Teaching labs, light assembly cells and machine shops need a small floor-mounted six-axis industrial robot arm. It picks up parts, turns them and sets them down, or loads a machine, shift after shift. It stands close among fixtures, so it must be slim, and nothing may hang along it that could catch. It works in dry rooms and is run from a separate control cabinet.

If the power fails, the arm and its load must stay where they are. If the controller lets one of the three large axes overrun at full speed, the arm must stop without damage. About 500 are needed a year.

| Need | Target or limit |
|---|---|
| Payload, gripper included | 3 kg at the tool face |
| Reach, waist axis to wrist centre | 627 mm |
| Mass | at most 27 kg |
| Repeatability | ±0.03 mm |
| Travel: waist | ±150° |
| Shoulder, from upright | 115° forward, 80° back |
| Elbow, from forearm level | 90° up, 65° down |
| Forearm roll, wrist bend, tool roll | ±160°, ±95°, ±320° |
| Speed, axes 1 to 6 | 200, 200, 220, 280, 280, 360°/s |
| Width | 250 mm; 160 mm from the forearm on |
| Room for the base behind the waist axis, without plugs | 220 mm |
| Floor fixing | four M10 on a 150 mm square; two 6 mm pins at (58, 80) and (−58, −80) mm from the waist axis, x forward |
| Tool interface | ISO 9409-1-31.5-4-M5 |
| Services near the wrist | two air lines, 6 bar; eight signal wires |
| Supply to the cabinet | 220 V single phase, 1 kVA |

## Design

**What full stretch asks of the joints**

1. **Link lengths.** The shoulder stands 50 mm ahead of the waist axis, the lower arm is 270 mm, and the forearm is 299 mm with its axis 70 mm above the elbow. Reach is 50 + 270 + √(299² + 70²) = 627 mm. The tool face lies 78.5 mm past the wrist centre.

2. **Strain-wave reducers on every axis.** A planetary gearbox with 3 arcminutes of backlash would let the tool face move 0.57 mm at 656 mm from the shoulder. The target is ±0.03 mm.

3. **Motor sizes.** At full stretch the payload puts 3 × 9.81 × 0.656 = 19 N m on the shoulder. The links add about 46 N m. "Motor gives" is rated motor torque × ratio × 0.75.

| Axis | Holding load, N m | Motor, ratio | Motor gives, N m | Rated / peak used, N m |
|---|---|---|---|---|
| 1 | 0 | 400 W, 100:1 | 95 | 67 / 157 |
| 2 | 65 | 400 W, 100:1 | 95 | 67 / 157 |
| 3 | 26 | 200 W, 100:1 | 48 | 40 / 82 |
| 4 | 3 | 100 W, 80:1 | 19 | 19 / 43 |
| 5 | 3 | 100 W, 80:1 | 19 | 7.8 / 23 |
| 6 | 0 | 50 W, 100:1 | 12 | 5.4 / 18 |

4. **The waist stands on one bearing.** A hat-type reducer with an 85 mm crossed-roller ring carries everything above it. The shoulder's peak torque with the arm's weight and inertia tilts it with an estimated 222 N m. The ring's running rating is 258 N m, so a second waist bearing is not needed.

5. **The shoulder is straddled.** With the arm out level, the waist's 157 N m peak tilts the shoulder joint sideways. A one-sided arm would put all of that on the reducer's ring. A second bearing on the far side, 128 mm from that ring, can take it as a couple of 157 / 0.128 = 1.2 kN. Axes 3, 4 and 5 also get second bearings. Each slides in its seat, so the reducer alone sets the link along its axis.

**Folding and staying slim**

6. **The 70 mm elbow offset.** Without it, at 65° down the forearm's rear lower corner would lie some 25 mm inside the lower arm's front edge.

7. **Belts at the elbow and wrist bend.** A motor directly behind reducer 3 would end 176 mm from the middle plane. With the far cover at 110 mm the arm would be 286 mm wide. A 1:1 belt puts the motor 140 mm down the arm, inside the bridge that joins its two sides. Motor 5 would end 151 mm out, so it moves 87 mm back into the forearm. Motors 1, 2, 4 and 6 sit directly on their reducers.

8. **No brake on axis 6.** Motor 6 is 68 mm long and ends 34 mm behind the wrist centre. A 28 mm brake would take it to 62 mm, past the fork's back wall at 53 mm. Axes 1 to 5 have brakes that close without current.

**Thirteen leads through a turning waist**

9. **Rolling loops inside the arm.** Hollow reducers would pass the leads straight through, but would need a hollow motor, or a motor set beside the joint, on each axis. Instead the harness lies in rolling loops at the waist, shoulder and forearm roll, with radii of 33, 31.5 and 30 mm. That is about 7.5 diameters or more for each lead. Greased sleeves cover the loops. It passes the shoulder and elbow through hollow trunnions, and ends at two air ports and an 8-pin socket on the forearm.

10. **One rear plate.** Power, signals and air enter a plate 196 mm behind the waist axis, with sockets flush with its outside. A lithium cell there keeps the encoders' turn counts.

**Running past the end**

11. **Waist.** Travel of ±150° leaves 60° of the circle, and two 32° buffers alone take 64°. So a pin in the turret plate meets a tooth in a drum that turns on the reducer's case, and the drum's paddle squeezes one of the buffers. The stretched arm brings 39 J. Over 11° at 69.5 mm radius, or 13 mm, that averages 2.9 kN; the peak is estimated at 7 kN.

12. **Shoulder and elbow.** Six solid polyurethane buffers, 30 mm across and 12 mm thick, sit on the lower arm's bridge and meet cast faces squarely. Against a plain elbow housing the lower elbow buffer would meet only at 76° down, when a rolled forearm's cover can already touch the turret or the bridge. A cast pad, 9 to 13 mm deep under the housing's neck, makes it meet at 71°, and travel ends at 70°. A shoulder overrun brings about 40 J and tilts the waist with an estimated 600 N m, against the ring's static rating of 760 N m.

**Materials and making, at 500 a year**

- **Hollow links:** A356, sand cast round cores, T6, then milled. The cores form rooms wider than their mouths, which a plain die core could not leave. Draft is 1.2° from the parting plane, and machined faces carry 2 mm of stock.
- **Seats of the two trunnions, the wrist pivot and the wrist's second bearing:** bored in line with the reducer's seat, or from a datum bore cut with it. The trunnions are turned from 7075 and shrunk in.
- **Motor adapters, input housings, pulleys and neck ring:** 6061, turned. Adapters and motor plates stay bare to earth the motors.
- **Input shafts, wrist pivot, nose ring and tool flange:** C45, turned and blackened.
- **Covers:** ABS, injection moulded with 2.5 mm walls.
- **Flat plates and brackets:** laser cut.
- **Bought:** motors, reducers, bearings, seals, belts, shoulder and elbow buffers, hardened pins, connectors and screws.

**Assembly, with the harness threaded as each link goes on**

1. Fit the waist buffers and motor 1 in the base. Build reducer 1, drum, turret plate and turret at the bench, lower them in and bolt from below.
2. Shrink in trunnion 2, press on its bearing, and fit drive 2, the harness guide and the lower arm.
3. Fit drive 3, its motor and belt; tension the belt by the slotted motor plate.
4. Fit the elbow housing with its trunnion and bearing, then the support plate. Tighten the floating ring round bearing 2 last.
5. Fit drive 4, its shaft, the neck ring and the forearm.
6. Set the wrist body in the fork; fit drive 5, pivot, motor and belt, then drive 6, tool flange and nose ring.
7. Close the connector box, zero the axes with the gauge key and pins, and fit the covers.

Motors 3 and 5 come out from under the covers. Motors 1, 2, 4 and 6 come out only after their reducers, which is a workshop job.

**Check against the brief**

The model that follows does not yet have the lighter castings that the weight calls for; they hold up its release.

| Target | Verdict |
|---|---|
| 3 kg payload | Not yet shown: holding at full stretch takes an estimated 65 of 67 N m at the shoulder, too close for an estimate. It must be worked out again with the lighter castings' weights; the duty over a shift is to be tested |
| 627 mm reach | Met: 627 mm |
| 27 kg | Missed: links with drives are estimated at 6.9 + 7.1 + 6.8 + 3.6 + 3.1 + 1.9 = 29.4 kg. 2.4 kg must come out of the castings, whose stiffness must then be worked out again; failing that, will the buyer take 29.4 kg? |
| ±0.03 mm | To be tested |
| Travel | Met: ±167°; 130° and 90°; 105° and 70°; ±180°; ±110°; ±360° |
| Speed | To be tested: set to 230, 230, 250, 320, 320, 420°/s, which needs up to 4,300 rpm from motors 1 to 5 and 7,000 from motor 6 |
| Width | Met: 220 and 140 mm |
| Room behind | Met: 196 mm |
| Floor and tool interfaces | Met: four 11 mm holes on a 150 mm square, 6 mm pin holes at (58, 80) and (−58, −80); four M5 on a 31.5 mm circle, 20 mm recess, 5 mm pin hole |
| Air and signals | Met in number: two 4 mm air tubes and an 8-pin socket; tubes and fittings must be ordered for 6 bar |
| Nothing to catch | Met as far as the forearm's sockets: the harness runs inside; the gripper's own leads and tubes run outside from there and could catch. That stays open: will the buyer take them tied close to the wrist? |
| 1 kVA supply | To be tested: the motors' ratings add up to 1,250 W, so the controller must cap their joint draw, which isn't provided for yet and may slow combined moves |
| Holding without power | To be tested: axis 6 relies on shorted windings and reducer friction, about 3 N m. The controller must still be set to refuse loads that put more than half of that on it, 3 kg at 1.5 / (3 × 9.81) = 0.05 m off its axis; if tests show less friction, that distance shrinks with it. Does this limit suit the buyer's parts? |
| Overrun without damage | To be tested. At the elbow's lower end the buffer meets at 71°, and 4 mm of squeeze on a 117 mm lever is 2°, so the forearm stops at 73°, short of 75°, where it still clears at any roll |
| Dry rooms | Met: the covers have no gaskets, which dry rooms allow |
| 500 a year | Not yet shown: the processes suit that number, but the machining and assembly hours per arm must be worked out |

Weak spots still open:

- The shoulder has an estimated 2 N m in hand, so the payload's centre may lie only about 68 mm ahead of the tool face at full stretch. The buyer has to say whether the grippers keep within that.
- At 75° down, only 2° past the end of the lower buffer's squeeze, the folded forearm clears the bridge by about 2 mm and the turret by about 1 mm. The overrun test must measure the squeeze.
- The elbow housing and forearm have heavy places that may hold small shrink voids. The first castings must be sectioned or X-rayed.

design.py (build123d, millimetres) builds the pieces and their assembly, and ends with product, the parts list, where each made piece names the folder of its shop programs. Its other words: bodies: what moves as one, the first standing still; joins: how the copies of a body hold; joints: a tree, each at 0 in the pose drawn; couples: gears, screws, belts and cables; cables: drawn only; order: each copy with the way it comes from, and how far; show: about six seconds of the product at work; stands: false if it is held, hung or bolted down; mounted: what a wall, door or bench holds; carries: the load of its use; yearly: how many are made in a year; spec: the ratings, loads, sizes and flows of such a product; drives: what moves each axis; tools: tool points with their payload. Part 1 of 5:

FILE: design.py
import math
from functools import cache
from typing import NamedTuple

from build123d import *


# ---------------------------------------------------------------- axes
SHOULDER_X, SHOULDER_Z = 50, 320
ARM_LENGTH, ELBOW_OFFSET, FOREARM_LENGTH, FLANGE_REACH = 270, 70, 299, 78.5
ARM_LEAN, ELBOW_LIFT, FOREARM_ROLL = 6.2, 4.9, 6.9

# Each link is built in its own frame: x forward, y across, z up.
FLOOR = Location()
ARM = Pos(SHOULDER_X, 0, SHOULDER_Z) * Rot(0, ARM_LEAN, 0)
ELBOW = ARM * Pos(0, 0, ARM_LENGTH) * Rot(0, -ELBOW_LIFT, 0)
WRIST = ELBOW * Pos(FOREARM_LENGTH, 0, ELBOW_OFFSET) * Rot(FOREARM_ROLL, 0, 0)

# ---------------------------------------------------------------- shop sizes
DRAFT, POCKET_DRAFT = 1.2, 2  # castings are parted across y
STOCK = 2  # on cast faces that are machined
COVER_WALL, SEAM = 2.5, 0.5
LEAD_IN = 0.5
SHEET = 2
MOTOR_PLATE, BELT_TAKE_UP = 8, 4
DRILL_POINT, JIG_DRILL_POINT = math.tan(math.radians(20)), math.tan(math.radians(31))  # 140 and 118 degree drills
PILOT_PLAY, CLOSE_PLAY = 0.04, 0.02  # comes off a made spigot; the close one where a second bearing must run true to it
ZERO_PIN, ZERO_KEY, ZERO_DEPTH = 4, 4, 1.5  # the gauge pin and the gauge key that set the axes to zero
PITCH = {3: 0.5, 4: 0.7, 5: 0.8, 6: 1.0, 8: 1.0, 12: 1.0}  # M8 and M12 are fine threads
CLEARANCE = {3: 3.4, 4: 4.5, 5: 5.5, 6: 6.6, 10: 11}
COUNTERBORE = {3: 6, 4: 8, 5: 10, 10: 18}

# ---------------------------------------------------------------- base and connector box
BASE_D, BASE_TOP, BASE_WALL = 180, 166.5, 5
BASE_NECK_D, BASE_NECK_TOP, BASE_NECK_BORE = 165, 174.5, 156
LABYRINTH = (0.7, 1)  # the turret plate runs this clear round the neck and over it
FOOT_SIZE, FOOT_THICK, FOOT_CORNER, FOOT_BLEND, DUCT_BLEND = 181, 17, 14, 4, 3
FOOT_BOLTS, FOOT_SEAT, FOOT_PINS = 150, 22, [(58, 80), (-58, -80)]  # the seats take ISO 7089 M10 washers
DUCT_BACK, DUCT_HALF, DUCT_Z = -110, 62.5, (3.5, 149.5)
DUCT_PAD_HALF, DUCT_PAD_TOP = 46, 154
DECK_Z, DECK_HOLE, CABLE_SLOT = (121, 133), 84, (68.5, 18, 30)  # slot: radius, width, length
TROUGH_Z, TROUGH_WALL, TROUGH_ANGLES = (94, 105), (54.5, 59), (152, 416)  # the deck is sunk for the waist loop: floor, inner wall
DECK_SPOT_FACE, WAIST_TRACK = 1.5, ((180, 400), 18, STOCK)  # the trough's milled floor: angles, width, depth
EARTH_BOSS, EARTH_BOSS_D, EARTH_BOSS_LENGTH = (-32, 17), 14, 14  # in the duct
ZERO_1_ANGLE = 167
SUMP_D, SUMP_TOP, BOTTOM_D, BOTTOM_SEAT, BOTTOM_PCD = 135, 13, 154, 5, 144
BOX_BACK, BOX_FLANGE, BOX_Z, BOX_WALL = -193, -125.5, (3.5, 148.5), 6.5
FLUTE_R, FLUTE_OUT, BOX_SCREW_IN = 14.5, 1, 6
PANEL_X, PANEL_Z, PANEL_DEPTH = (-190, -128.5), (23, 129), 2
PLATE_THICK = 3  # takes countersunk heads
BOX_MID = sum(BOX_Z) / 2

# ---------------------------------------------------------------- turret
DISC_D, DISC_Z, DISC_TOP = 215, (170.5, 182), 202
HUMP_HALF, HUMP_R, HUMP_WALL, HUMP_EDGE = 47.5, 62, 5, 4  # at 75 degrees down, past its stop, the forearm at any roll would pass 63 from axis 2
HUMP_HEEL_X, HUMP_CORNER, FLARE_R = -86, 30, 40
FLARE_FALL_X, FLARE_FALL = 63, 18  # ahead of this the flanks fall away from the arm
HUMP_BACK, HUMP_RADII, DISC_EDGE = (163, 39), (17, 5), 3  # the back leaves the crown at this angle, and runs straight so far
HUMP_HEEL = [(-85, 242), (-90.5, 216), (-110, 199)]
HUMP_FRONT = [(83, 215.5), (110, 201)]
TURRET_SPIGOT, TURRET_PCD, TURRET_ROOF, TURRET_PLAY = 184, 198, 196, 0.2
HAT_D, HAT_THICK, HAT_BORE = 116, 14, 60  # the turret plate's hub
RIM_PLATE, RIM_PLATE_Z, RIM_SCREWS, RIM_SEAT = (36, 10, 2), 190.5, 25, 104.5
BACKSTOP_R, BACKSTOP_ANGLES, BACKSTOP_SEAT, BACKSTOP = 73, (219, 290), (14, 1.5), (10, 20)  # hardened pins in spot faces
STRIKE_SPOTS, STRIKE_R, STRIKE_WALL = [(96, 258, -17), (-23.5, 293, 158)], 30, 9  # where the buffers meet the hump: x, z, normal
HUMP_POCKET_D, HUMP_POCKET_ROOM, HUMP_WEB, HUMP_RING = 108, 1, 12, 66  # as cored, and the room milled round reducer 2
# The hollow trunnions of axes 2 and 3 are turned, journal and spigot in one chucking, and shrunk into bored seats
TRUNNION_2, TRUNNION_3 = (86, 20, 80, 0.09), (56, 15, 48, 0.06)  # spigot, its length, cable way, grip (s6 in H7)
TRUNNION_BOSS, TRUNNION_LIP, TRUNNION_WINDOW = 102, (66, 6), (35.4, (128, 202), 9)  # at the shoulder; lip: bore, thickness; window: radius, angles, width
HEEL_RECESS_D, HEEL_RECESS_Z = 14, (205.5, 222)  # in the heel's far side
ZERO_2 = (60.5, 255)  # radius, angle

# ---------------------------------------------------------------- end stops
# Axis 1: 1.7 degrees past the range the dog, a hardened pin in the turret plate, meets a tooth inside the waist stop. That is a drum which
# turns on reducer 1, and its paddle squeezes one of two buffers against a rib of the base. At 230 degrees a second the stretched arm, the
# payload and the rotor bring 39 J: 11 degrees of stroke, 7 kN on the buffer and 9.7 kN on the dog.
# The drum parts the dog from the waist loop, and its shelf carries the loop over the paddle, the buffers and the ribs.
DOG_R, DOG, DOG_TRACK, STOP_ANGLE = 49.7, (10, 26), 12, 104  # the tooth and the paddle stand at this angle round axis 1
STOP_PIN_OVER, STOP_PIN_HOLE = 0.01, 9.98  # the dog and the backstop pins are m6, pressed into holes from an undersize reamer
STOP_BORE, STOP_D, STOP_Z, STOP_LIP = 110.6, 119, (-29, 14.1), (92, 4)  # heights from the top of reducer 1's case; lip: bore, thickness
STOP_REACH, STOP_PADDLE, STOP_SHELF, SHELF_BEVEL = 77.5, (7, -26.5), (45, -1.5, 1.5), 1.8  # paddle and shelf: half angle, heights
WAIST_BUFFER_R, WAIST_BUFFER, WAIST_BUFFER_ARC, STOP_RIB_ARC = 69.5, (18, 24), 32, 8
# Axes 2 and 3: one degree past each end of the range, solid buffers on the lower arm's bridge meet a casting face on.
# Axis 2 brings 40 J with its rotor and its weight. A pair of buffers on a 46 mm lever takes that in 5.3 mm, or 6.5 degrees, at about 16 kN,
# which tilts the waist with 600 N m. The arm's lug lands on a backstop pin of the hump only after that stroke. Axis 3 brings 12 J: 4 mm, 7 kN.
BUFFER_D, BUFFER_THICK, BUFFER_STUD, BUFFER_PAIR = 30, 12, (6, 6), (-28, 12)
BUFFER_SEATS = [(12, 85.8, -66, BUFFER_PAIR), (-19.3, 85, -111, BUFFER_PAIR),  # forward and back: x, z, the angle of the normal, each y
                (36.5, 160, 14, (0,)), (-13, 179, 131, (0,))]  # down and up

# ---------------------------------------------------------------- lower arm
SHOULDER_R, ELBOW_R, ARM_HOLLOW_R = 74, 60, 560
ARM_INNER, ARM_FLOOR, ARM_SEAM, ARM_LIP, ARM_OUTER = 54, 60, 80, 89, 110  # half widths
ARM_WALL, LIP_INSET = 8, 2.8
ARM_HUB_THICK, ARM_HUB_BORE = 10, 90  # over reducer 2
ARM_BEVEL, ARM_CREASE, ARM_FALL = 30, 70, 0.8  # the cover's flat falls by ARM_FALL degrees above the crease
ARM_COVER_SCREWS = (25, 235)  # heights along the arm
BRIDGE_X, BELT_3_CENTRES = -4.5, 140  # the bridge stands back from the folded forearm
BRIDGE_Z = ARM_LENGTH - math.sqrt(BELT_3_CENTRES**2 - BRIDGE_X**2)
BRIDGE_SIZE, BRIDGE_CORNER, BRIDGE_ROOM, BRIDGE_END = (74, 78), 20, (5, 11.5), 12  # room: wall, corner
BRIDGE_MOUTH = ((65, 69), 8)  # milled for motor 3's flange over the whole take-up: size, corner
BRIDGE_SCREWS, BRIDGE_PORT = (54, 56), 42
RELIEF_Z, RELIEF_R, RELIEF_DEPTH = 106, 150, 13  # the inner front edges clear the turret to the end of the buffers' stroke
MOTOR_PAD, MOTOR_PAD_Y, MOTOR_3_SLOTS = (78, 112), 62, (48, 94)
LUG_X, LUG_D = 58, 18
STOP_LUG_R, STOP_LUG_ANGLES, STOP_LUG_Y = (67, 80), (71.5, 117.3), 49
RING_SLEEVE, RING_FLANGE, RING_Y, RING_PCD, RING_FLOAT = 121, 135, 63, 129, 0.5  # the bearing ring in the support plate
ZERO_3 = (48, -45)  # radius, angle

# ---------------------------------------------------------------- elbow housing
HOUSING_HALF, HOUSING_FRONT, HOUSING_BOTTOM, HOUSING_NOSE_TOP = 48, 96, 21, 133.5
HOUSING_EDGE, BARREL_R, BARREL_BLEND, HOUSING_INSIDE = 19.5, 58, 6, 40
HOOD_BACK = [(-57.5, 10), (-84, 66), (-84, 92), (-66, 145)]
HOOD_CREST, HOOD_SCOOP, HOOD_RADII = (70, 153.5), 81, (26, 46, 22, 9)
HOOD_SEAM_X, HOOD_SEAM_Z, HOOD_SEAM_R = (-62, 93), 67, 20
HOOD_PULL, HOOD_DRAFT, HOOD_BEVEL = 28.3, 1.0, (31, 18)  # the hood leaves its mould up and back, 3 degrees off its sloping back
HOOD_COVE = 1.5  # inside the creases of its back
HOOD_SCREW_X, HOOD_TONGUE_Z, HOOD_TONGUE_HALF = 87, (69, 83), 17
HOOD_LIP = (3.3, 3.2, 4, 88)  # under the front seam: inset, thickness, reach, lower end
ANVIL_HALF, ANVIL_LENGTH = 16, 55  # the casting stands through the hood's back to meet a buffer
NECK_PAD = [(101, 12.2, 2), (132, 9.5, 2), (132, 28), (101, 28)]  # under the neck; it meets the lower buffer squarely at 71 degrees down
HOUSING_CHINES = [(48, 49), (40, 29), (25, 21.6)]
NECK_D, NECK_END, NECK_FLARE, NECK_BORE, NECK_PCD = 95, 134.5, 20, 81, 87
NECK_RING_END, NECK_SPIGOT, NECK_PLUG_X, NECK_PLUG_Z = 147, 128, 121.5, 121
NECK_GROOVE, PLUG_BOSS = (93, 1.5), (14, 24, 7)  # the grease plug's boss: top, foot, blend
ELBOW_POCKET_D, ELBOW_WEB, ELBOW_DATUM, BULKHEAD, NECK_ROOM = 96, 8, 16, 10, 85
ELBOW_SHOULDER = (65, 1)  # milled on the cast boss, so that it bears on bearing 3's inner ring alone: diameter, height
SHAFT_D, SHAFT_BORE, SHAFT_WEB, SHAFT_END, SHAFT_PCD, SHAFT_WINDOW = 50, 38, 7.5, 150, 46.5, (102, 128, 30)

# ---------------------------------------------------------------- forearm and wrist
FOREARM_BACK, FOREARM_HALF, FOREARM_KNEE, FOREARM_NOSE, FOREARM_CORNER = -145, 43, -50, 40, 7
FOREARM_SEAM, FOREARM_OUTER, FOREARM_BEVEL, FOREARM_SKIRT = 60, 70, 14, 3
FOREARM_NECK_D, FOREARM_NECK_X, FOREARM_NECK_FLAT = 66, -151, 31.5
FOREARM_NECK_LUG = ((2, 20), 39)  # on the far side: heights, reach
FORK_HALF, FORK_BACK, CHEEK = 32, -53, 46
FORK_SCOOP = ((30, (-52, -34), 31, 6), (46, (-73, -20), 40, 14))  # from its foot to its rim: height, ends, half width, corner
CHEEK_GROOVE_X, CHEEK_GROOVE_D = -16, 4.5  # across each cheek's edges
FOREARM_ROOM_X, FOREARM_ROOM_HALF, FOREARM_LEDGE = (-135, -61), 36, 8
FOREARM_SCREWS, NOTCH = [(-139.5, 0), (-15.5, 35.5), (-15.5, -35.5)], (9, 10, 14)  # notch: width, draft, flare
OUTLET_X, OUTLET_WIDTH, OUTLET_Z, OUTLET_SOCKET_X, OUTLET_AIR = (-135, -79), 40, 47, -97, (-120, 7)
OUTLET_THICK = 6
POINTER, POINTER_Y = (50, 36, 13, 4), 40  # on the far cheek: tip, root, half width, tip radius
MOTOR_5_X, MOTOR_5_Y, MOTOR_5_SLOTS, SEAL_CAP_D = -87, -43.5, (32, 58), 55
ZERO_5_X = -36
WRIST_D, WRIST_HALF, WRIST_FRONT, WRIST_BACK_R = 73, 30.5, 52.5, 46
WRIST_CHEEK = [(0, 27), (23, 35, 5), (43, 18)]  # the flats widen round axis 5
WRIST_FLAT = 13  # underneath; a gauge in the tool flange's pin hole lies on it to zero axis 6
WRIST_ROOM, WRIST_TAIL, WRIST_BOSS_D = (46, -19), (42, -37), 54  # cored 3 clear of motor 6's stator and encoder: width, back
WRIST_MOUTH, LEAD_CHANNEL = (43, 10), (26, 8, 24)  # milled for its flange: width, depth; and for its leads: reach, width, depth
PIVOT_SPIGOT, PIVOT_BORE, PIVOT_PCD, PIVOT_COLLAR, WRIST_DATUM = 28, 23, 35, 34, 8
NOSE_D, NOSE_STEP_D, NOSE_X, NOSE_PCD = 70, 58, (69.5, 74.5), 62
NOSE_MARK = (2, 0.5)  # beside the flange's pin hole at zero
FLANGE_D, FLANGE_PCD, FLANGE_RECESS, FLANGE_PIN = 40, 31.5, (20, 4), 5  # ISO 9409-1-31.5-4-M5


# ---------------------------------------------------------------- drives
class Motor(NamedTuple):
    frame: float
    corner: float  # across the flange's corners
    flange: float
    pilot: float
    pcd: float
    screw: int
    shaft: float
    reach: float
    key: float
    lengths: tuple  # stator, brake, encoder
    sockets: str
    o_ring: float  # under its flange


class Reducer(NamedTuple):
    d: float
    flange: float
    body: float
    length: float  # from the back of the flange to the output face
    pcd: float
    screw: int
    angles: tuple
    recess: float  # takes the adapter's spigot
    o_ring: float
    adapter: float
    wave: float
    hub: tuple  # diameter, start, end
    bore: float
    key: float
    out_d: float
    out_thick: float
    out_pcd: float
    out_screw: int
    out_angles: tuple
    pin: tuple  # the dowel that clocks the link: radius, angle, diameter
    proud: float = 2.5  # of the output over the case
    cup: float = 0  # how far the flexspline reaches into the output


class Belt(NamedTuple):
    pitch: float
    teeth: int
    width: float
    centres: float
    tooth: tuple  # width, height
    groove: tuple  # the pulley's HTD form: radius, depth, tip radius
    cord: float  # from the pulley's rim to the pitch line
    rim: float  # thickness of the flanges
    screw: int


def evenly(count, start=0.0):
    return tuple(start + 360 * k / count for k in range(count))


MOTOR_400 = Motor(60, 80, 7, 50, 70, 5, 14, 30, 5, (60, 31, 23), "back corner", 54)
MOTOR_200 = Motor(60, 80, 7, 50, 70, 5, 14, 30, 5, (45, 32, 20), "back", 54)
MOTOR_100 = Motor(40, 54, 5, 30, 46, 4, 8, 20, 3, (48, 28, 18), "side", 33)
MOTOR_50 = Motor(40, 54, 5, 30, 46, 4, 8, 20, 3, (50, 0, 18), "leads", 33)  # without a brake
MOTOR_PILOT, MOTOR_SHOULDER, SOCKET_CORNER = 2.5, 3, 135
SIDE_SOCKETS = 25  # their block stands between two screws' flutes

# The whole arm stands on reducer 1, which is therefore of the hat type: its 85 mm crossed-roller ring runs with 258 N m of tilt and stands
# 760 N m. Axis 2's peak torque, with the arm's inertia and weight, puts 222 N m on it.
SIZE_25_HAT = Reducer(110, 20, 110, 37, 98, 5, evenly(12), 78, 81, 10, 60, (26, -7, 20.5), 14, 5, 85, 28, 77, 4, evenly(16), (35, 11.25, 4), 17, 17)
SIZE_25 = Reducer(110, 10, 86, 46, 98, 5, evenly(12), 78, 81, 10, 60, (26, -7, 20.5), 14, 5, 66, 16, 48, 6, evenly(8), (28.5, 22.5, 4))
SIZE_20 = Reducer(90, 10, 70, 38, 81, 4, evenly(12, 15), 56, 62, 8, 48, (24, 2.5, 19), 12, 4, 54, 13, 34, 5, evenly(8), (22.5, 22.5, 4))
SIZE_17 = Reducer(80, 8, 62, 35, 71, 4, evenly(8, 22.5), 54, 57, 8, 40, (18, -5, 12.5), 8, 3, 44, 13, 27, 5, evenly(6), (18, 30, 3))
SIZE_17_SLIM = Reducer(70, 7, 54, 24, 62, 3, evenly(8), 46, 49, 4, 41, (16, 2.5, 12), 8, 2, 36, 9, 20, 3, evenly(8), (14.5, 22.5, 3))
SIZE_14_SLIM = Reducer(56, 16, 42, 24, 49.5, 3, evenly(4), 34, 36, 8, 30, (16, -5, 12.5), 8, 3, 36, 9, 30, 3, (75, 105, 165, 195, 255, 285), (10.5, 0, 3))
SPIGOT, WAVE_START, OUTPUT_PILOT = 2, 2.5, 1.5
ADAPTER_PILOT = (88, 3)  # of the two large adapters
END_WASHER = {14: (20, 3), 8: (16, 2)}  # by shaft: diameter, thickness
PIN_SPARE, DOWEL_5, DOWEL_5_DEPTH = 0.5, (5, 12), 6.5  # every dowel is captive between two blind seats; the small ones reach a diameter into each
PIN_SLOT_PLAY, PIN_SLOT_RUN = 0.03, 1  # a dowel beside a close pilot stands in a slot: its play across, and its room along the radius
O_RING_CORD, O_RING_GROOVE = 1.5, (2, 1.15)  # 23% squeeze, 77% fill

SLOT_SCREW, SLOT_WASHER = (4, 16), (9, 0.8)  # ISO 10644: the screws in the motor plates' slots bear on captive washers
BELT_3 = Belt(5, 24, 9, BELT_3_CENTRES, (3.05, 2.06), (1.6, 2.2, 0.5), 0.57, 1.5, 4)  # 400-5M-9, 100 N on the shafts
BELT_5 = Belt(3, 30, 6, -MOTOR_5_X, (1.78, 1.17), (0.95, 1.3, 0.3), 0.38, 1, 3)  # 264-3M-6, 50 N on the shafts

# Bearings and lip seals: bore, outside, width.
BEARING_2, BEARING_3, BEARING_4, BEARING_5 = (90, 115, 13), (60, 78, 10), (55, 72, 9), (45, 58, 7)
# An input shaft straddles its wave generator: one bearing in the input housing, and a pilot bearing in the reducer's output.
# The first is bonded against its lip with retaining compound and takes the wave generator's thrust both ways; the second floats.
INPUT_BEARING, PILOT_BEARING = {SIZE_20: (12, 28, 8), SIZE_17_SLIM: (8, 16, 5)}, {SIZE_20: (8, 16, 5), SIZE_17_SLIM: (5, 11, 5)}
PULLEY_GAP, INPUT_HUB, SHIM_D = {SIZE_20: 4.2, SIZE_17_SLIM: 1}, {SIZE_20: 19, SIZE_17_SLIM: 12.5}, {SIZE_20: 18, SIZE_17_SLIM: 12}
WASHER_SPIGOT = {SIZE_20: 2, SIZE_17_SLIM: 1.5}  # a pulley washer's spigot ends short of the shaft, so that its screw clamps the pulley
BOND_GAP, PILOT_FLOAT = 0.03, 0.5
SEAL_4, SEAL_6 = (55, 68, 6), (FLANGE_D, 50, 5)
SEAT_PLAY, SUPPORT_PLAY, JOURNAL_GRIP = 0.03, 0.05, 0.015  # G6, F6 at the support plate, and k5 to m5
BEARING_FLOAT = 0.5  # a second bearing is pressed up to a shoulder and slides in its seat: the reducer alone sets the link along its axis
BEARING_Y = ARM_INNER + 1

# Where the back of each reducer's flange lies along its axis.
DRIVE_1_Z, DRIVE_2_Y, DRIVE_3_Y, DRIVE_4_X, DRIVE_5_Y, DRIVE_6_X = 141, -30, -71, 50, -53, 42

# ---------------------------------------------------------------- electrics
SOCKET_SIZE, SOCKET_BARREL, SOCKET_SCREWS, SOCKET_BACK = 36, 28, 28, 20
SOCKET_SPOTS, AIR_SPOTS, EARTH_SPOT = [(-26, -24), (26, -24)], [(-9, -55), (9, -55)], (-32, -54)  # from the plate's middle
BOARD_SIZE, BOARD_SCREWS, BOARD_SPOT, BOARD_THICK, STANDOFF = (56, 44), (48, 36), (-20, 28), 1.6, 8
CELL_D, CELL_LENGTH, CELL_SPOT, STRAP_WIDTH, STRAP_SCREWS, STRAP_THICK = 14.5, 50.5, (32, 28), 20, 33, 0.8
STRAP_PLAY, CELL_PAD, PAD_SQUEEZE = 0.4, (54, 12, 4), 1.3
CELL_Z = CELL_PAD[2] - PAD_SQUEEZE + CELL_D / 2
# A plug's width, thickness and length, how deep its nose goes in, and the pitch of its two rows of three contacts.
PLUG_SIZES, PLUG_PITCH = {"power": (14, 10, 24, 9, 4.2), "encoder": (10, 8, 18, 6, 2.5)}, 15
ANGLED, STRAIGHT = (1, 2, 5), (3, 4, 6)  # the motors' plugs
ENCODER_PORTS, SIGNAL_PORT, CELL_PORT = [(x, y) for x in (-12, 4) for y in (-2, 6, 14)], (-4, -14), (20, 8)  # on the board
AIR_PORT, AIR_INLET, AIR_OUTLET_TAIL, TOOL_SOCKET_TAIL, LUG_BARREL = (7.1, 10), 14, 12, 8, (8, 8)
EARTH_STUD, LUG_THICK = (4, 12), 0.8
BRACKET, BRACKET_THICK, TIE_BAND, WIDE_BAND, TIE = (17, 9, 28), 1.5, 13, 21, (3.6, 1)  # width, from the screw to the leg, leg
BRACKET_CORNER, ARM_BRACKET_Y, ARM_BRACKET, SHOULDER_BRACKET_Z = 7, 66, (-27.5, 222), 82
LEADS = {"P1": 4, "P2": 4, "P3": 4, "P4": 3.5, "P5": 3.5, "P6": 3, "T": 3, "A1": 4, "A2": 4} | {f"E{k}": 2.5 for k in range(1, 7)}
JACKETS = {"P": "black rubber", "E": "grey plastic", "T": "grey plastic", "A": "blue plastic"}
LANE, LAYER, BEND = 4.1, 3.6, 3.2  # pitches in a bundle; radius of a bend that lies still, in diameters
# Every bend that rolls has a radius of 7.5 diameters or more; the thickest leads lie where it is widest.
# The waist loop stands in the trough, against the drum of the waist stop: its bend begins at 203 to 371 degrees over the range of axis 1.
SLOT_Y, WAIST_BUNDLE, LOOP_1, LOOP_1_Z = 3, 10.4, 287, (106, 172)
# The shoulder loop unwinds from the harness guide into the far side of the arm, where its bend rises 64 as axis 2 goes from -90 to 130.
LOOP_2_R, LOOP_2_Y, LOOP_2_BEND, LOOP_2_Z, LOOP_2_TURN, ELBOW_RISER = 33.1, 82.7, 31.5, 125, (13.2, 70), 29  # turn below the tie: radius, height
GUIDE_DRUM, GUIDE_FLANGE, GUIDE_SLEEVE, GUIDE_ENTRY, CORNER_WAY = (59, 62), (94, 3), 20, 3, 36  # motor 2's own leads pass its stator's corner
GUIDE_WINDOW, GUIDE_TIE_ANGLE, GUIDE_SCREWS, GUIDE_DRAFT = (121, 207), 214, (74, (-40, 90)), 0.6
GUIDE_SHUT_OFF = 5  # the lean of the tie's slit above the parting, where the mould's halves shut on each other
NECK_BRACKET_R, NECK_LOOP, LOOP_4, LOOP_4_X = 46.5, (33.6, 32), 248, (65, 125)  # the radii and places of the standing leg and the turning one
SHAFT_BUNDLE, GROMMET_THICK, GROMMET_GRIP = (2.55, -3, 13.4), 8, 0.6  # the bundle's middle (y, z) and width in the axis 4 shaft
# Motor 6 has flying leads. They slide in along a channel of the wrist body, a grommet grips them in the pivot, and they lie in one loose turn,
# which opens and closes, up to a clamp.
PIVOT_LEADS, PIVOT_PAIR, LOOP_5_BEND, LOOP_5_Y, LOOP_5_HALF = (1, -7.5), (6, 3.1), 12.5, (48.5, 54), 31  # the pair's width and thickness
CLAMP_X, CLAMP, COUPLING_SPOT, COUPLING = -35, (6, 1, 9), (-53.5, 14), (31, 13, 20)  # clamp: width, wall, reach of its tab
SERVICE_LOOP_X, SERVICE_LOOP_Y, SERVICE_LOOP_Z = (-150, -124), 46, 116  # lets the connector plate come 80 out


# ---------------------------------------------------------------- features
def facing(way, x=0.0, y=0.0, z=0.0):
    """The plane through a point that looks along "+X", "-Y" and so on."""
    normal = [0, 0, 0]
    normal["XYZ".index(way[1])] = 1 if way[0] == "+" else -1
    return Plane((x, y, z), x_dir=(0, 1, 0) if way[1] == "X" else (1, 0, 0), z_dir=normal)


def flipped(plane):
    return Plane(plane.origin, x_dir=plane.x_dir, z_dir=-plane.z_dir)


def shifted(plane, u, v):
    return Plane(plane.from_local_coords((u, v)), x_dir=plane.x_dir, z_dir=plane.z_dir)


def polar(r, angle):
    return r * math.cos(math.radians(angle)), r * math.sin(math.radians(angle))


def ring(pcd, angles):
    return [polar(pcd / 2, a) for a in angles]


def corners(width, height):
    return [(a * width / 2, b * height / 2) for a, b in ((1, 1), (-1, 1), (-1, -1), (1, -1))]


def slope(length, angle=DRAFT):
    return abs(length) * math.tan(math.radians(angle))


def round_bar(plane, d, start, end, taper=0.0, mode=Mode.ADD):
    """A boss, or with SUBTRACT a bore, along the plane's normal; it narrows from start to end by the taper."""
    near, far = d / 2, d / 2 - slope(end - start, taper)
    with Locations(plane.offset((start + end) / 2)):
        if taper:
            Cone(*((near, far) if end > start else (far, near)), abs(end - start), mode=mode)
        else:
            Cylinder(near, abs(end - start), mode=mode)


def revolved(points):
    """A solid of revolution about z through (radius, z) points."""
    with BuildPart() as part:
        with BuildSketch(Plane.XZ):
            Polygon(*[p for p, q in zip(points, [*points[1:], points[0]]) if math.dist(p, q) > 1e-6], align=None)
        revolve(axis=Axis.Z)
    return part.part


def rounded_polygon(points):
    """A sketch through (x, y) or (x, y, corner radius) points."""
    with BuildSketch() as sketch:
        Polygon(*[p[:2] for p in points], align=None)
        for p in points:
            if len(p) > 2:
                fillet(sketch.vertices().sort_by_distance((*p[:2], 0))[0], p[2])
    return sketch.sketch


def rounded_box(x, y, r):
    """A sketch of the rectangle between two x and two y."""
    with BuildSketch() as sketch:
        with Locations((sum(x) / 2, sum(y) / 2)):
            RectangleRounded(x[1] - x[0], y[1] - y[0], r)
    return sketch.sketch


def sector(r0, r1, a0, a1):
    """A sketch of the part of a ring between two angles."""
    with BuildSketch() as sketch:
        Circle(r1)
        Circle(r0, mode=Mode.SUBTRACT)
        Polygon((0, 0), *ring(4 * r1, (a0, (a0 + a1) / 2, a1)), align=None, mode=Mode.INTERSECT)
    return sketch.sketch


def slab(sketch, y0, y1, taper=0.0):
    """A side outline (x, z) extruded from y0 to y1, narrowing by the taper."""
    way = Vector(0, math.copysign(1, y1 - y0), 0)
    with BuildPart() as part:
        extrude(facing("-Y", y=y0) * sketch.face(), abs(y1 - y0), dir=way)
        if taper:
            draft([f for f in part.faces() if abs(f.normal_at().Y) < 0.5], Plane((0, y0, 0), z_dir=way), taper)
    return part.part


def parted(sketch, half, taper=DRAFT):
    """A side outline extruded to both sides of the parting, with draft."""
    with BuildPart() as part:
        add(slab(sketch, 0, half, taper))
        mirror(about=Plane.XZ)
    return part.part


def along_x(sketch, x0, x1):
    """A cross section (y, z) extruded from x0 to x1."""
    with BuildPart() as part:
        extrude(facing("+X", x=x0) * sketch.face(), x1 - x0, dir=(1, 0, 0))
    return part.part


class Holes(NamedTuple):
    """A pattern of like holes that go into a plane."""

    plane: Plane
    spots: list
    d: float  # the thread's size if tapped
    depth: float
    kind: str = "drilled"  # or "tapped", "reamed", "faced" (flat at the bottom)
    blind: bool = False
    head: tuple = ()  # counterbore (diameter, depth) or countersink (diameter,)
    above: float = 0.6  # metal over the plane that the hole also passes
    run_out: float = 3  # pitches drilled under a blind thread
    point: float = DRILL_POINT

    @property
    def pitch(self):
        return PITCH[self.d]

    @property
    def drill_d(self):
        return self.d - self.pitch if self.kind == "tapped" else round(self.d - 0.2, 1) if self.kind == "reamed" else self.d

    @property
    def drill_depth(self):
        return self.depth + self.blind * (self.run_out * self.pitch if self.kind == "tapped" else self.kind == "reamed")

    def places(self, lift=0.0):
        return [self.plane.location * Pos(u, v, lift) for u, v in self.spots]

    def threads(self):
        return [{"male": False, "d": self.d, "pitch": self.pitch, "from": list(p.position), "to": list(q.position)}
                for p, q in zip(self.places(), self.places(-self.depth))]

    def cutters(self):
        r, core, above = self.d / 2, self.drill_d / 2, self.above
        if len(self.head) == 2:
            mouth = [(self.head[0] / 2, above), (self.head[0] / 2, -self.head[1]), (r, -self.head[1])]
        else:
            mouth = [(self.head[0] / 2 + above, above), (r, r - self.head[0] / 2)] if self.head else [(r, above)]
        end = [(core, -self.depth), (core, -self.drill_depth), (0, -self.drill_depth - self.point * core)] if self.blind else [(0, -self.depth)]
        cutter = revolved([(0, above), *mouth, (r, -self.depth), *end])
        return [place * cutter for place in self.places()]


class Seat(NamedTuple):
    """A round seat sunk into a plane, with a chamfered mouth."""

    plane: Plane
    d: float
    depth: float
    lead_in: float = LEAD_IN
    above: float = 0.0
    cored: float = 0.0  # the hole that is there before
    fit: bool = False  # it centres a part although it has no lead-in

    def cutters(self):
        r, c = self.d / 2, self.lead_in
        return [self.plane * revolved([(0, self.above), (r + c, self.above), (r + c, 0), (r, -c), (r, -self.depth), (0, -self.depth)])]


class LeadIn(NamedTuple):
    """The chamfer on a bore that is cut from its other end."""

    plane: Plane
    d: float
    depth: float
    lead_in: float = LEAD_IN

    def cutters(self):
        return [self.plane * revolved([(0, 0), (self.d / 2 + self.lead_in, 0), (self.d / 2 - 1, -self.lead_in - 1), (0, -self.lead_in - 1)])]


class Spigot(NamedTuple):
    """A round pilot left standing below a plane, cleared out to a larger diameter."""

    plane: Plane
    d: float
    depth: float
    out_to: float
    lead_in: float = LEAD_IN

    def cutters(self):
        r, c = self.d / 2, self.lead_in
        return [self.plane * revolved([(r - c, 0), (r, -c), (r, -self.depth), (self.out_to / 2, -self.depth), (self.out_to / 2, 0)])]


class Pocket(NamedTuple):
    plane: Plane
    size: tuple
    r: float
    depth: float

    def cutters(self):
        with BuildPart() as part:
            with BuildSketch(self.plane):
                RectangleRounded(*self.size, self.r)
            extrude(amount=-self.depth)
        return [part.part]


class Flat(NamedTuple):
    """A face milled right across: all that stands over the plane within its size goes."""

    plane: Plane
    size: tuple
    above: float = STOCK + 3

    def cutters(self):
        return [Solid.make_box(*self.size, self.above, shifted(self.plane, -self.size[0] / 2, -self.size[1] / 2))]


class BackFace(NamedTuple):
    """A spot face on the far side of a wall, cut through a bore."""

    plane: Plane
    d: float
    width: float
    through: float

    def cutters(self):
        return [Solid.make_cylinder(self.d / 2, self.width, self.plane.offset(-self.width))]


class RingGroove(NamedTuple):
    plane: Plane
    d: float
    width: float
    depth: float

    def cutters(self):
        a, b = (self.d - self.width) / 2, (self.d + self.width) / 2
        return [self.plane * revolved([(a, 0), (b, 0), (b, -self.depth), (a, -self.depth)])]


class Relief(NamedTuple):
    """A 45 degree bevel on an edge, cut on an arc about the plane's origin so that it runs out at both ends."""

    plane: Plane
    r: float
    depth: float

    def cutters(self):
        return [self.plane * revolved([(0, 1), (self.r + self.depth + 1, 1), (self.r - 1, -self.depth - 1), (0, -self.depth - 1)])]


class Bevel(NamedTuple):
    """A 45 degree bevel on a straight edge that lies along the plane's x; it runs out in a cone at its start."""

    plane: Plane
    span: tuple
    depth: float

    def cutters(self):
        half = [(0, 0), (self.depth + 0.5, 0), (0, -self.depth - 0.5)]
        with BuildPart() as part:
            with BuildSketch(Plane.YZ.offset(self.span[0])):
                Polygon((-half[1][0], 0), half[2], half[1], align=None)
            extrude(amount=self.span[1] - self.span[0])
            add(Pos(self.span[0], 0) * revolved(half))
        return [self.plane * part.part]


class Track(NamedTuple):
    """A slot along an arc about the plane's origin."""

    plane: Plane
    r: float
    angles: tuple
    width: float
    depth: float

    def outline(self, inset=0.0):
        with BuildSketch() as slot:
            with BuildLine(mode=Mode.PRIVATE):
                arc = CenterArc((0, 0), self.r, self.angles[0], self.angles[1] - self.angles[0])
            SlotArc(arc, self.width - 2 * inset)
        return slot.sketch

    def cutters(self):
        with BuildPart() as part:
            extrude(self.plane * self.outline().face(), self.depth, dir=-self.plane.z_dir)
        return [part.part]


class PinSlot(NamedTuple):
    """A blind slot that points at the plane's origin: the pilot there centres a part, and the dowel in the slot only clocks it."""

    plane: Plane
    r: float
    angle: float
    d: float

    @property
    def depth(self):
        return self.d + PIN_SPARE

    def outline(self, inset=0.0):
        with BuildSketch() as slot:
            with PolarLocations(self.r, 1, self.angle):
                SlotCenterToCenter(PIN_SLOT_RUN, self.d + PIN_SLOT_PLAY - 2 * inset)
        return slot.sketch

    def cutters(self):
        with BuildPart() as part:
            extrude(self.plane * self.outline().face(), self.depth, dir=-self.plane.z_dir)
        return [part.part]


class Grooves(NamedTuple):
    """The tooth gaps of an HTD pulley: a round bottom between two tip radii."""

    plane: Plane
    count: int
    form: tuple  # radius, depth, tip radius
    rim: float
    depth: float

    def arcs(self, inset=0.0):
        """Three arcs of three points, from the rim down the gap that lies along x and up to the rim again."""
        r, deep, tip = self.form
        a, b = self.rim - deep + r, self.rim - tip
        x = (a**2 + b**2 - (r + tip) ** 2) / (2 * a)
        root, crest = Vector(a, 0), Vector(x, math.sqrt(b**2 - x**2))
        out, down = crest.normalized(), (root - crest).normalized()
        side = [crest + heading.normalized() * (tip + inset) for heading in (out, out + down, down)]
        other = [Vector(p.X, -p.Y) for p in side[::-1]]
        return [side, [side[-1], root - Vector(r - inset, 0), other[0]], other]

    def cutters(self):
        arcs = self.arcs()
        start, end, out = arcs[0][0], arcs[-1][-1], Vector(2, 0)
        gap = Face(Wire(joined([*arcs, (end, end + out), (end + out, start + out), (start + out, start)])))
        with BuildPart() as part:
            with BuildSketch(self.plane):
                with PolarLocations(0, self.count):
                    add(gap)
            extrude(amount=self.depth, dir=-self.plane.z_dir)
        return list(part.solids())


def tapped(plane, spots, size, depth, blind=True):
    return Holes(plane, spots, size, depth, "tapped", blind)


def cleared(plane, spots, size, depth, sunk=0.0, countersunk=False):
    head = (round(2.24 * size + 0.1, 1),) if countersunk else (COUNTERBORE[size], sunk) if sunk else ()
    return Holes(plane, spots, CLEARANCE[size], depth, head=head)


def spot_faced(plane, spots, d, above):
    return Holes(plane, spots, d, 0, "faced", above=above)


def radial_slot(plane, angle, r0, r1, width=ZERO_KEY, depth=ZERO_DEPTH):
    """A slot that points away from the plane's origin: a seat for the zeroing key, or a mark."""
    middle, heading = plane.from_local_coords(polar((r0 + r1) / 2, angle)), plane.from_local_coords(polar(1, angle)) - plane.origin
    return Pocket(Plane(middle, x_dir=heading, z_dir=plane.z_dir), (r1 - r0, width), width / 2 - 0.005, depth)


def machine(*features):
    for feature in features:
        add(feature.cutters(), mode=Mode.SUBTRACT)


def stepped(steps, inside=False, lead_in=LEAD_IN):
    """The (radius, z) line of a turned face from (diameter, from, to) steps, with its outer corners chamfered."""
    sign, line = (-1 if inside else 1), []
    for k, (d, z0, z1) in enumerate(steps):
        for z, way, near in ((z0, 1, k - 1), (z1, -1, k + 1)):
            rise = sign * (d - steps[near][0]) / 2 if 0 <= near < len(steps) else 9
            c = min(lead_in, rise / 2, (z1 - z0) / 4)
            line += [(d / 2 - sign * c, z), (d / 2, z + way * c)][::way] if rise > 0.3 else [(d / 2, z)]
    return line


class Turned(NamedTuple):
    """The outside and the bore of a lathe piece, as steps from its lowest z up."""

    outside: list
    inside: list = []
    lead_in: float = LEAD_IN

    @property
    def outer(self):
        return stepped(self.outside, False, self.lead_in)

    @property
    def inner(self):
        return stepped(self.inside, True, self.lead_in)


def turn(piece):
    with BuildSketch(Plane.XZ) as section:
        line = piece.outer + (piece.inner[::-1] or [(0, piece.outside[-1][2]), (0, piece.outside[0][1])])
        Polygon(*[p for p, q in zip(line, [*line[1:], line[0]]) if math.dist(p, q) > 1e-6], align=None)
    revolve(Plane.XZ * section.sketch_local.face(), Axis.Z)


def dish(outline, levels):
    """A cover's smooth body. outline(inset, height) gives a closed row of edges and the faces that cap it;
    levels are (inset, height, blend), and a corner between two levels is blended over that length."""
    runs, last = [], Vector(levels[0][:2])
    for before, level, after in zip(levels, levels[1:], levels[2:]):
        corner = Vector(level[:2])
        a, b = (corner + (Vector(p[:2]) - corner).normalized() * level[2] for p in (before, after))
        runs += [(last, a), (a, (a + b) / 4 + corner / 2, b)] if level[2] else [(last, corner)]
        last = b
    if (Vector(levels[-1][:2]) - last).length > 1e-6:
        runs.append((last, Vector(levels[-1][:2])))
    faces = [f for run in runs for f in Shell.make_loft([outline(p.X, p.Y)[0] for p in run], ruled=len(run) == 2).faces()]
    solid = Solid(Shell(faces + outline(*levels[0][:2])[1] + outline(runs[-1][-1].X, runs[-1][-1].Y)[1]))
    return solid.fix() if solid.volume > 0 else Solid(solid.wrapped.Reversed())


# ---------------------------------------------------------------- outer bodies of the links
def duct_section(z, half, r):
    """A cross section that falls away from the parting by the draft."""
    fall = slope(half)
    return rounded_polygon([(0, z[0]), (half, z[0] + fall, r), (half, z[1] - fall, r), (0, z[1]), (-half, z[1] - fall, r), (-half, z[0] + fall, r)])


def between(x0, x1, half):
    """All between two faces across x, which lean in from the parting and reach x0 and x1 at that half width."""
    fall = slope(half)
    return parted(rounded_polygon([(x0 - fall, -400), (x1 + fall, -400), (x1 + fall, 400), (x0 - fall, 400)]), half + 20)


def column_blend(top, size, x, half):
    """The cove between the column and the foot, the duct or its pad; it runs out where their edges come close."""
    r, z = BASE_D / 2, top - slope(half + 3)
    with BuildPart() as cove:
        with BuildSketch(Plane.XZ):
            add(rounded_polygon([(r - 2, z - 2), (r + 2 * size, z - 2), (r + 2 * size, z - 0.2), (r - 0.1, z + 0.2, size),
                                 (r - 0.1, z + 2 * size), (r - 2, z + 2 * size)]))
        revolve(axis=Axis.Z)
        add(parted(rounded_polygon([(x[0], 0), (x[1], 0), (x[1], BASE_TOP), (x[0], BASE_TOP)]), half), mode=Mode.INTERSECT)
    return cove.part


@cache
def base_body():
    half, fall = FOOT_SIZE / 2, slope(FOOT_SIZE / 2)
    with BuildPart() as body:
        add(slab(rounded_polygon([(half + 0.5, -STOCK - fall), (half + 0.5, FOOT_THICK), (-half - 0.5, FOOT_THICK),
                                  (-half - 0.5, -STOCK - fall)]), 0, half, DRAFT))
        fillet(body.edges().filter_by(Axis.Z).group_by(Axis.Y)[-1], FOOT_CORNER)
        fillet([e for e in body.edges() if e.bounding_box().min.Z > FOOT_THICK - 3 and e.center().Y > 1], 3)
        mirror(about=Plane.XZ)
        round_bar(Plane.XY, BASE_D, 2, BASE_TOP)
        with BuildPart():
            add(along_x(duct_section(DUCT_Z, DUCT_HALF, 3), DUCT_BACK - 9, -40))
            add(along_x(duct_section((DUCT_Z[1] - 12, DUCT_PAD_TOP), DUCT_PAD_HALF, 4), DUCT_BACK - 9, -40))
            add(between(DUCT_BACK - STOCK, 0, DUCT_HALF), mode=Mode.INTERSECT)
        add(revolved([(0, BASE_TOP - 1), (BASE_D / 2, BASE_TOP - 1), (BASE_D / 2, BASE_TOP + STOCK),
            (BASE_NECK_D / 2 + STOCK, BASE_TOP + STOCK + 1), (BASE_NECK_D / 2 + STOCK, BASE_NECK_TOP + STOCK), (0, BASE_NECK_TOP + 2 * STOCK + 1)]))
        fillet([e for e in body.edges().filter_by(Axis.Z) if abs(abs(e.center().Y) - DUCT_HALF) < 0.01 and e.center().X > -BASE_D / 2], DUCT_BLEND)
        add(column_blend(FOOT_THICK, FOOT_BLEND, (3 - half, half - 3), half - 3))
        for top, reach in ((DUCT_Z[1], DUCT_HALF - 3), (DUCT_PAD_TOP, DUCT_PAD_HALF - 4)):
            add(column_blend(top, DUCT_BLEND, (DUCT_BACK, 0), reach))
        # two lugs on the far side; the taller one carries the zeroing slot
        add(slab(rounded_box((-83, -70), (150, 158), 2), 30, 51, DRAFT))
        add(slab(rounded_box((-89, -80), (150, BASE_TOP - 0.5), 1), 12, 27, DRAFT))
    return body.part


def box_body():
    with BuildPart() as body:
        add(along_x(duct_section(BOX_Z, DUCT_HALF, 2.5), BOX_BACK - 9, DUCT_BACK + 9))
        add(between(BOX_BACK - STOCK, DUCT_BACK + STOCK, DUCT_HALF), mode=Mode.INTERSECT)
        add(slab(rounded_box(PANEL_X, PANEL_Z, 2.5), -DUCT_HALF - 0.1, PANEL_DEPTH - DUCT_HALF, 40), mode=Mode.SUBTRACT)
    return body.part


def hump_outline(bottom):
    centre = Vector(SHOULDER_X, SHOULDER_Z)
    knee = Vector(HUMP_FRONT[0]) - centre
    tangent = math.degrees(math.atan2(knee.Y, knee.X) + math.acos(HUMP_R / knee.length))
    back, top, front = (centre + Vector(polar(HUMP_R, a)) for a in (HUMP_BACK[0], 90, tangent))
    with BuildSketch() as sketch:
        with BuildLine():
            ThreePointArc(back, top, front)
            Polyline(front, *HUMP_FRONT, (HUMP_FRONT[-1][0], bottom), (HUMP_HEEL[-1][0], bottom), HUMP_HEEL[-1])
            ThreePointArc(*HUMP_HEEL[::-1])
            straight = PolarLine(back, HUMP_BACK[1], HUMP_BACK[0] + 90)
            TangentArc(straight @ 1, HUMP_HEEL[0], tangent=straight % 1)
        make_face()
        for corner, r in zip((HUMP_FRONT[0], HUMP_HEEL[0]), HUMP_RADII):
            fillet(sketch.vertices().sort_by_distance(Vector(corner))[0], r)
    return sketch.sketch


def flare(inset, bottom):
    """The hump's flanks, which sweep out into the disc and round the heel."""
    r, knee, top, front = FLARE_R + inset, DISC_TOP + FLARE_R, SHOULDER_Z + HUMP_R + 5, SHOULDER_X + HUMP_R + 5
    x, y, corner = HUMP_HEEL_X + HUMP_CORNER, HUMP_HALF - HUMP_CORNER, HUMP_CORNER - inset
    mid, toe = (Vector(HUMP_CORNER + FLARE_R, knee) + Vector(polar(r, a)) for a in (225, 267))
    rim = toe + Vector(polar(30, -3))
    with BuildSketch() as section:
        with BuildLine():
            ThreePointArc((corner, knee), mid, toe)
            Polyline(toe, rim, (rim.X, bottom), (0, bottom), (0, top), (corner, top), (corner, knee))
        make_face()
    face = Plane.XZ * section.face()
    with BuildPart() as body:
        extrude(Pos(x, y) * Rot(0, 0, 90) * face, FLARE_FALL_X - x, dir=(1, 0, 0))
        extrude(Pos(FLARE_FALL_X, y) * Rot(0, 0, 90) * face, front - FLARE_FALL_X, dir=(1, 0, -slope(1, FLARE_FALL)))
        revolve(Pos(x, y) * Rot(0, 0, 90) * face, Axis((x, y, 0), (0, 0, 1)), 90)
        extrude(Pos(x, 0) * Rot(0, 0, 180) * face, y, dir=(0, 1, 0))
        with Locations((x, 0, bottom)):
            Box(front - x, y, top - bottom, align=Align.MIN)
        mirror(about=Plane.XZ)
    return body.part

@cache
def turret_body():
    bottom = DISC_Z[1] - STOCK - slope(DISC_D / 2)
    with BuildPart() as body:
        add(flare(0, bottom - 1))
        add(parted(hump_outline(bottom), DISC_D / 2 + 1), mode=Mode.INTERSECT)
        add(revolved([(0, bottom - 5), (DISC_D / 2, bottom - 5), (DISC_D / 2, DISC_TOP + FLARE_R), (DISC_D, SHOULDER_Z), (0, 2 * SHOULDER_Z)]),
            mode=Mode.INTERSECT)
        fillet([e for e in body.edges() if abs(abs(e.center().Y) - HUMP_HALF) < 0.01 and e.center().Z > SHOULDER_Z], HUMP_EDGE)
        fillet([e for e in body.edges() if abs(math.hypot(e.center().X, e.center().Y) - DISC_D / 2) < 0.01 and e.center().Z > DISC_TOP - 3
                and abs(e.center().Y) > DISC_D / 3 and e.geom_type != GeomType.LINE], DISC_EDGE)
        round_bar(facing("+Y", SHOULDER_X, 0, SHOULDER_Z), TRUNNION_BOSS, HUMP_HALF - 1, BEARING_Y + STOCK, DRAFT)
    return body.part


ARM_TAPER = math.degrees(math.asin((SHOULDER_R - ELBOW_R) / ARM_LENGTH))
HOLLOW_Z = ((ARM_HOLLOW_R + SHOULDER_R) ** 2 - (ARM_HOLLOW_R + ELBOW_R) ** 2 + ARM_LENGTH**2) / (2 * ARM_LENGTH)
HOLLOW = Vector(math.sqrt((ARM_HOLLOW_R + SHOULDER_R) ** 2 - HOLLOW_Z**2), HOLLOW_Z)  # centre of the hollow front edge
ARM_BACK, ARM_UP = Vector(polar(1, 180 - ARM_TAPER)), Vector(polar(1, 90 - ARM_TAPER))


def arm_runs(inset):
    """The lower arm's outline as lines (two points) and arcs (three), from the crease round the shoulder and on round the elbow."""
    r0, r1, r2, top = SHOULDER_R - inset, ELBOW_R - inset, ARM_HOLLOW_R + inset, Vector(0, ARM_LENGTH)
    on_hollow = lambda p: HOLLOW + (p - HOLLOW).normalized() * r2
    rise = ARM_CREASE - HOLLOW.dot(ARM_UP)
    back, front = ARM_BACK * r0 + ARM_UP * ARM_CREASE, HOLLOW + ARM_UP * rise + ARM_BACK * math.sqrt(r2**2 - rise**2)
    a, b, c, d = ARM_BACK * r0, on_hollow(Vector(0, 0)), on_hollow(top), top + ARM_BACK * r1
    return [(back, a), (a, Vector(0, -r0), b), (b, on_hollow((b + front) / 2), front), (front, on_hollow((front + c) / 2), c),
            (c, top + Vector(0, r1), d), (d, back)]


def joined(runs):
    return [Edge.make_line(*run) if len(run) == 2 else Edge.make_three_point_arc(*run) for run in runs]


def arm_outline(inset=0.0):
    (back, a), shoulder, (b, mid, _), (_, _, c), elbow, (d, _) = arm_runs(inset)
    return Sketch([Face(Wire(joined([(d, a), shoulder, (b, mid, c), elbow])))])


def raised(inset, high, wall):
    """The levels at which a cover's bevel meets its raised flat."""
    return [(inset + wall / 3, high)] if wall else [(inset - 0.8, high - 1.2, 0), (inset - 0.2, high)]


def arm_cover_body(wall=0.0):
    """The near cover, or the room inside it, standing on its rim at z = 0."""
    high, skirt = ARM_OUTER - ARM_SEAM - wall, ARM_LIP - ARM_SEAM + 3 - 0.75 * wall

    def outline(inset, z):
        share = min(max(z - skirt - 2, 0) / (high - skirt - 2), 1)
        runs = [[Vector(p.X, p.Y, z - share * slope(max(p.dot(ARM_UP) - ARM_CREASE, 0), ARM_FALL)) for p in run] for run in arm_runs(inset)]
        edges, crease = joined(runs), Edge.make_line(runs[0][0], runs[3][0])
        return Wire(edges), [Face(Wire([*half, crease])) for half in (edges[:3], edges[3:])] if share else [Face(Wire(edges))]

    return dish(outline, [(wall, 0), (wall + slope(skirt), skirt, 3 - 0.6 * wall), *raised(ARM_BEVEL, high, wall)])


def hood_outline(inset=0.0):
    """The side outline of the elbow's hood; it runs out past the seams."""
    points = [(-50, -6), *HOOD_BACK[1:], HOOD_CREST, (HOOD_SCOOP, HOUSING_NOSE_TOP), (125, HOUSING_NOSE_TOP), (125, -6)]
    radii = {2: HOOD_RADII[0] - inset, 3: HOOD_RADII[1] - inset, 4: HOOD_RADII[2] - inset, 5: HOOD_RADII[3] + inset}
    moved = []
    for k, p in enumerate(points):
        a, b = ((Vector(q) - Vector(r)).normalized() for q, r in ((p, points[k - 1]), (points[(k + 1) % len(points)], p)))
        shift = Vector(a.Y + b.Y, -a.X - b.X) * (inset / (1 + a.dot(b)))
        moved.append((p[0] + shift.X, p[1] + shift.Y, *([radii[k]] if k in radii else [])))
    return rounded_polygon(moved)


HOOD_WAY = Vector(-math.sin(math.radians(HOOD_PULL)), 0, math.cos(math.radians(HOOD_PULL)))


HOOD_RISE = Vector(HOOD_BACK[1][0] - HOOD_BACK[0][0], 0, HOOD_BACK[1][1] - HOOD_BACK[0][1]).normalized()
HOOD_SLOPE = Plane((HOOD_BACK[0][0], 0, HOOD_BACK[0][1]), x_dir=HOOD_RISE, z_dir=(-HOOD_RISE.Z, 0, HOOD_RISE.X))  # the sloping back


def bevel_back(inset, half=HOUSING_HALF):
    """Cuts the two bevels of the elbow's sloping back."""
    low, out = HOOD_SLOPE.origin, HOOD_SLOPE.z_dir
    for side in (1, -1):
        normal = (out * HOOD_BEVEL[1] + Vector(0, side * HOOD_BEVEL[0], 0)).normalized()
        split(bisect_by=Plane(low - out * HOOD_BEVEL[0] + Vector(0, side * half, 0) - normal * inset, z_dir=-normal))


@cache
def hood_body(inset=0.0):
    with BuildPart() as body:
        add(slab(hood_outline(inset), -HOUSING_HALF - 5, HOUSING_HALF + 5))
        for side in (1, -1):
            normal = (Vector(0, side, 0) + HOOD_WAY * slope(1, HOOD_DRAFT)).normalized()
            split(bisect_by=Plane(Vector(0, side * (HOUSING_HALF - inset), HOOD_SEAM_Z), z_dir=-normal))
        rim = [e for e in body.edges() if abs(e.center().Y) > 30 and e.center().Z > HOOD_BACK[1][1] + 4 and e.center().X < 120]
        fillet(rim, HOUSING_EDGE - inset)
        bevel_back(inset)
    return body.part


def under_hood(gap=0.0):
    """The side outline of what the hood's seam leaves to the casting."""
    x0, x1, z = HOOD_SEAM_X[0] - gap, HOOD_SEAM_X[1] - gap, HOOD_SEAM_Z + gap
    return rounded_polygon([(x0, -70), (160, -70), (160, 170), (x1, 170), (x1, z, HOOD_SEAM_R - gap), (x0, z)])


def housing_section(inset=0.0):
    side = [(y - inset, z + inset * k / 2) for k, (y, z) in enumerate(HOUSING_CHINES)]
    side = [(HOUSING_HALF - inset, HOUSING_NOSE_TOP - 1 - inset, HOUSING_EDGE - inset), *side]
    return rounded_polygon([(0, HOUSING_NOSE_TOP - inset), *side, (0, HOUSING_BOTTOM + inset), *[(-p[0], *p[1:]) for p in side[::-1]]])


NECK = facing("+X", z=ELBOW_OFFSET)


@cache
def housing_body():
    x0, x1 = HOOD_SEAM_X
    with BuildPart() as body:
        add(along_x(housing_section(), 0, HOUSING_FRONT))
        add(slab(under_hood(), -60, 60), mode=Mode.INTERSECT)
        with BuildPart():
            add(parted(rounded_polygon([(x0, HOOD_SEAM_Z), (x0, HOOD_BACK[0][1] + 9), (-52, 0), (10, 0), (10, HOOD_SEAM_Z)]), HOUSING_HALF))
            bevel_back(0)
        for side in (1, -1):
            round_bar(facing("+Y"), 2 * BARREL_R + 1, 0, side * HOUSING_HALF, DRAFT)
        fillet([e for e in body.edges().filter_by(GeomType.ELLIPSE) if e.center().X > 0], BARREL_BLEND)
        round_bar(facing("+Y"), BEARING_3[0] + 11, HOUSING_HALF - 1, BEARING_Y + STOCK, DRAFT)
        # the neck, flared into the front face
        with BuildPart():
            with BuildSketch(Plane.XY.offset(ELBOW_OFFSET)):
                with BuildLine():
                    blend = RadiusArc((HOUSING_FRONT + 0.5, NECK_D / 2 + NECK_FLARE), (HOUSING_FRONT + 0.5 + NECK_FLARE, NECK_D / 2), -NECK_FLARE)
                    Polyline(blend @ 1, (NECK_END + STOCK, NECK_D / 2), (NECK_END + STOCK + 1.5, 0), (x1 + 1, 0),
                             (x1 + 1, NECK_D / 2 + NECK_FLARE), blend @ 0)
                make_face()
            revolve(axis=Axis((0, 0, ELBOW_OFFSET), (1, 0, 0)))
            add(along_x(housing_section(), x1, NECK_END + 9), mode=Mode.INTERSECT)
        with BuildSketch(facing("-Y", NECK_PLUG_X, z=NECK_PLUG_Z)):
            with BuildLine():
                blend = RadiusArc((PLUG_BOSS[0] / 2, 0), (PLUG_BOSS[1] / 2, -5.5), -PLUG_BOSS[2])
                Polyline(blend @ 1, (PLUG_BOSS[1] / 2, -7), (0, -7), (0, STOCK), (PLUG_BOSS[0] / 2 - 0.4, STOCK), blend @ 0)
            make_face()
        revolve(axis=Axis((NECK_PLUG_X, 0, 0), (0, 0, 1)))
        add(slab(rounded_box((NECK_END - 6, NECK_END + STOCK + 0.5), (84, 104), 1), 25, 47, DRAFT))  # the lug on the neck's far side
        toe, top = (HOOD_SLOPE.from_local_coords((s, 0)) for s in (8, ANVIL_LENGTH))
        add(parted(rounded_polygon([(toe.X, toe.Z), (top.X, top.Z), (x0 + 3, top.Z + 7), (x0 + 3, toe.Z)]), ANVIL_HALF))
        add(parted(rounded_polygon(NECK_PAD), ANVIL_HALF))
    return body.part


def forearm_runs(inset):
    """The forearm's side outline as lines and arcs."""
    x, z, r, c = FOREARM_BACK + inset, FOREARM_HALF - inset, FOREARM_NOSE - inset, FOREARM_CORNER - inset / 4
    taper = math.degrees(math.asin((FOREARM_HALF - FOREARM_NOSE) / -FOREARM_KNEE))
    knee, nose = Vector(FOREARM_KNEE, z), Vector(polar(r, 90 - taper))
    upper = [(nose, knee), (knee, Vector(x + c, z)), (Vector(x + c, z), Vector(x + c, z - c) + Vector(polar(c, 135)), Vector(x, z - c))]
    lower = [[Vector(p.X, -p.Y) for p in run[::-1]] for run in upper[::-1]]
    return [*upper, (upper[-1][-1], lower[0][0]), *lower, (lower[-1][-1], Vector(r, 0), nose)]


def forearm_outline(inset=0.0):
    return Sketch([Face(Wire(joined(forearm_runs(inset))))])


def forearm_cover_body(wall=0.0):
    high, skirt = FOREARM_OUTER - FOREARM_SEAM - wall, FOREARM_SKIRT - 0.6 * wall

    def outline(inset, z):
        wire = Wire(joined([[p + Vector(0, 0, z) for p in run] for run in forearm_runs(inset)]))
        return wire, [Face(wire)]

    return dish(outline, [(wall, 0), (wall + slope(skirt, 2), skirt, 1.5 - 0.3 * wall), *raised(FOREARM_BEVEL + wall / 2, high, wall)])


def fork_gap():
    """Between the cheeks, with a scoop above and below for the wrist body's swing."""
    with BuildPart() as gap:
        for z, ends, half, corner in FORK_SCOOP:
            with BuildSketch(Plane.XY.offset(z)):
                add(rounded_box(ends, (-half, half), corner))
        loft()
        mirror(about=Plane.XY)
        with Locations((FORK_BACK, 0, 0)):
            Box(FOREARM_NOSE - FORK_BACK + 20, 2 * FORK_HALF, 2 * FOREARM_HALF + 20, align=(Align.MIN, Align.CENTER, Align.CENTER))
    return gap.part
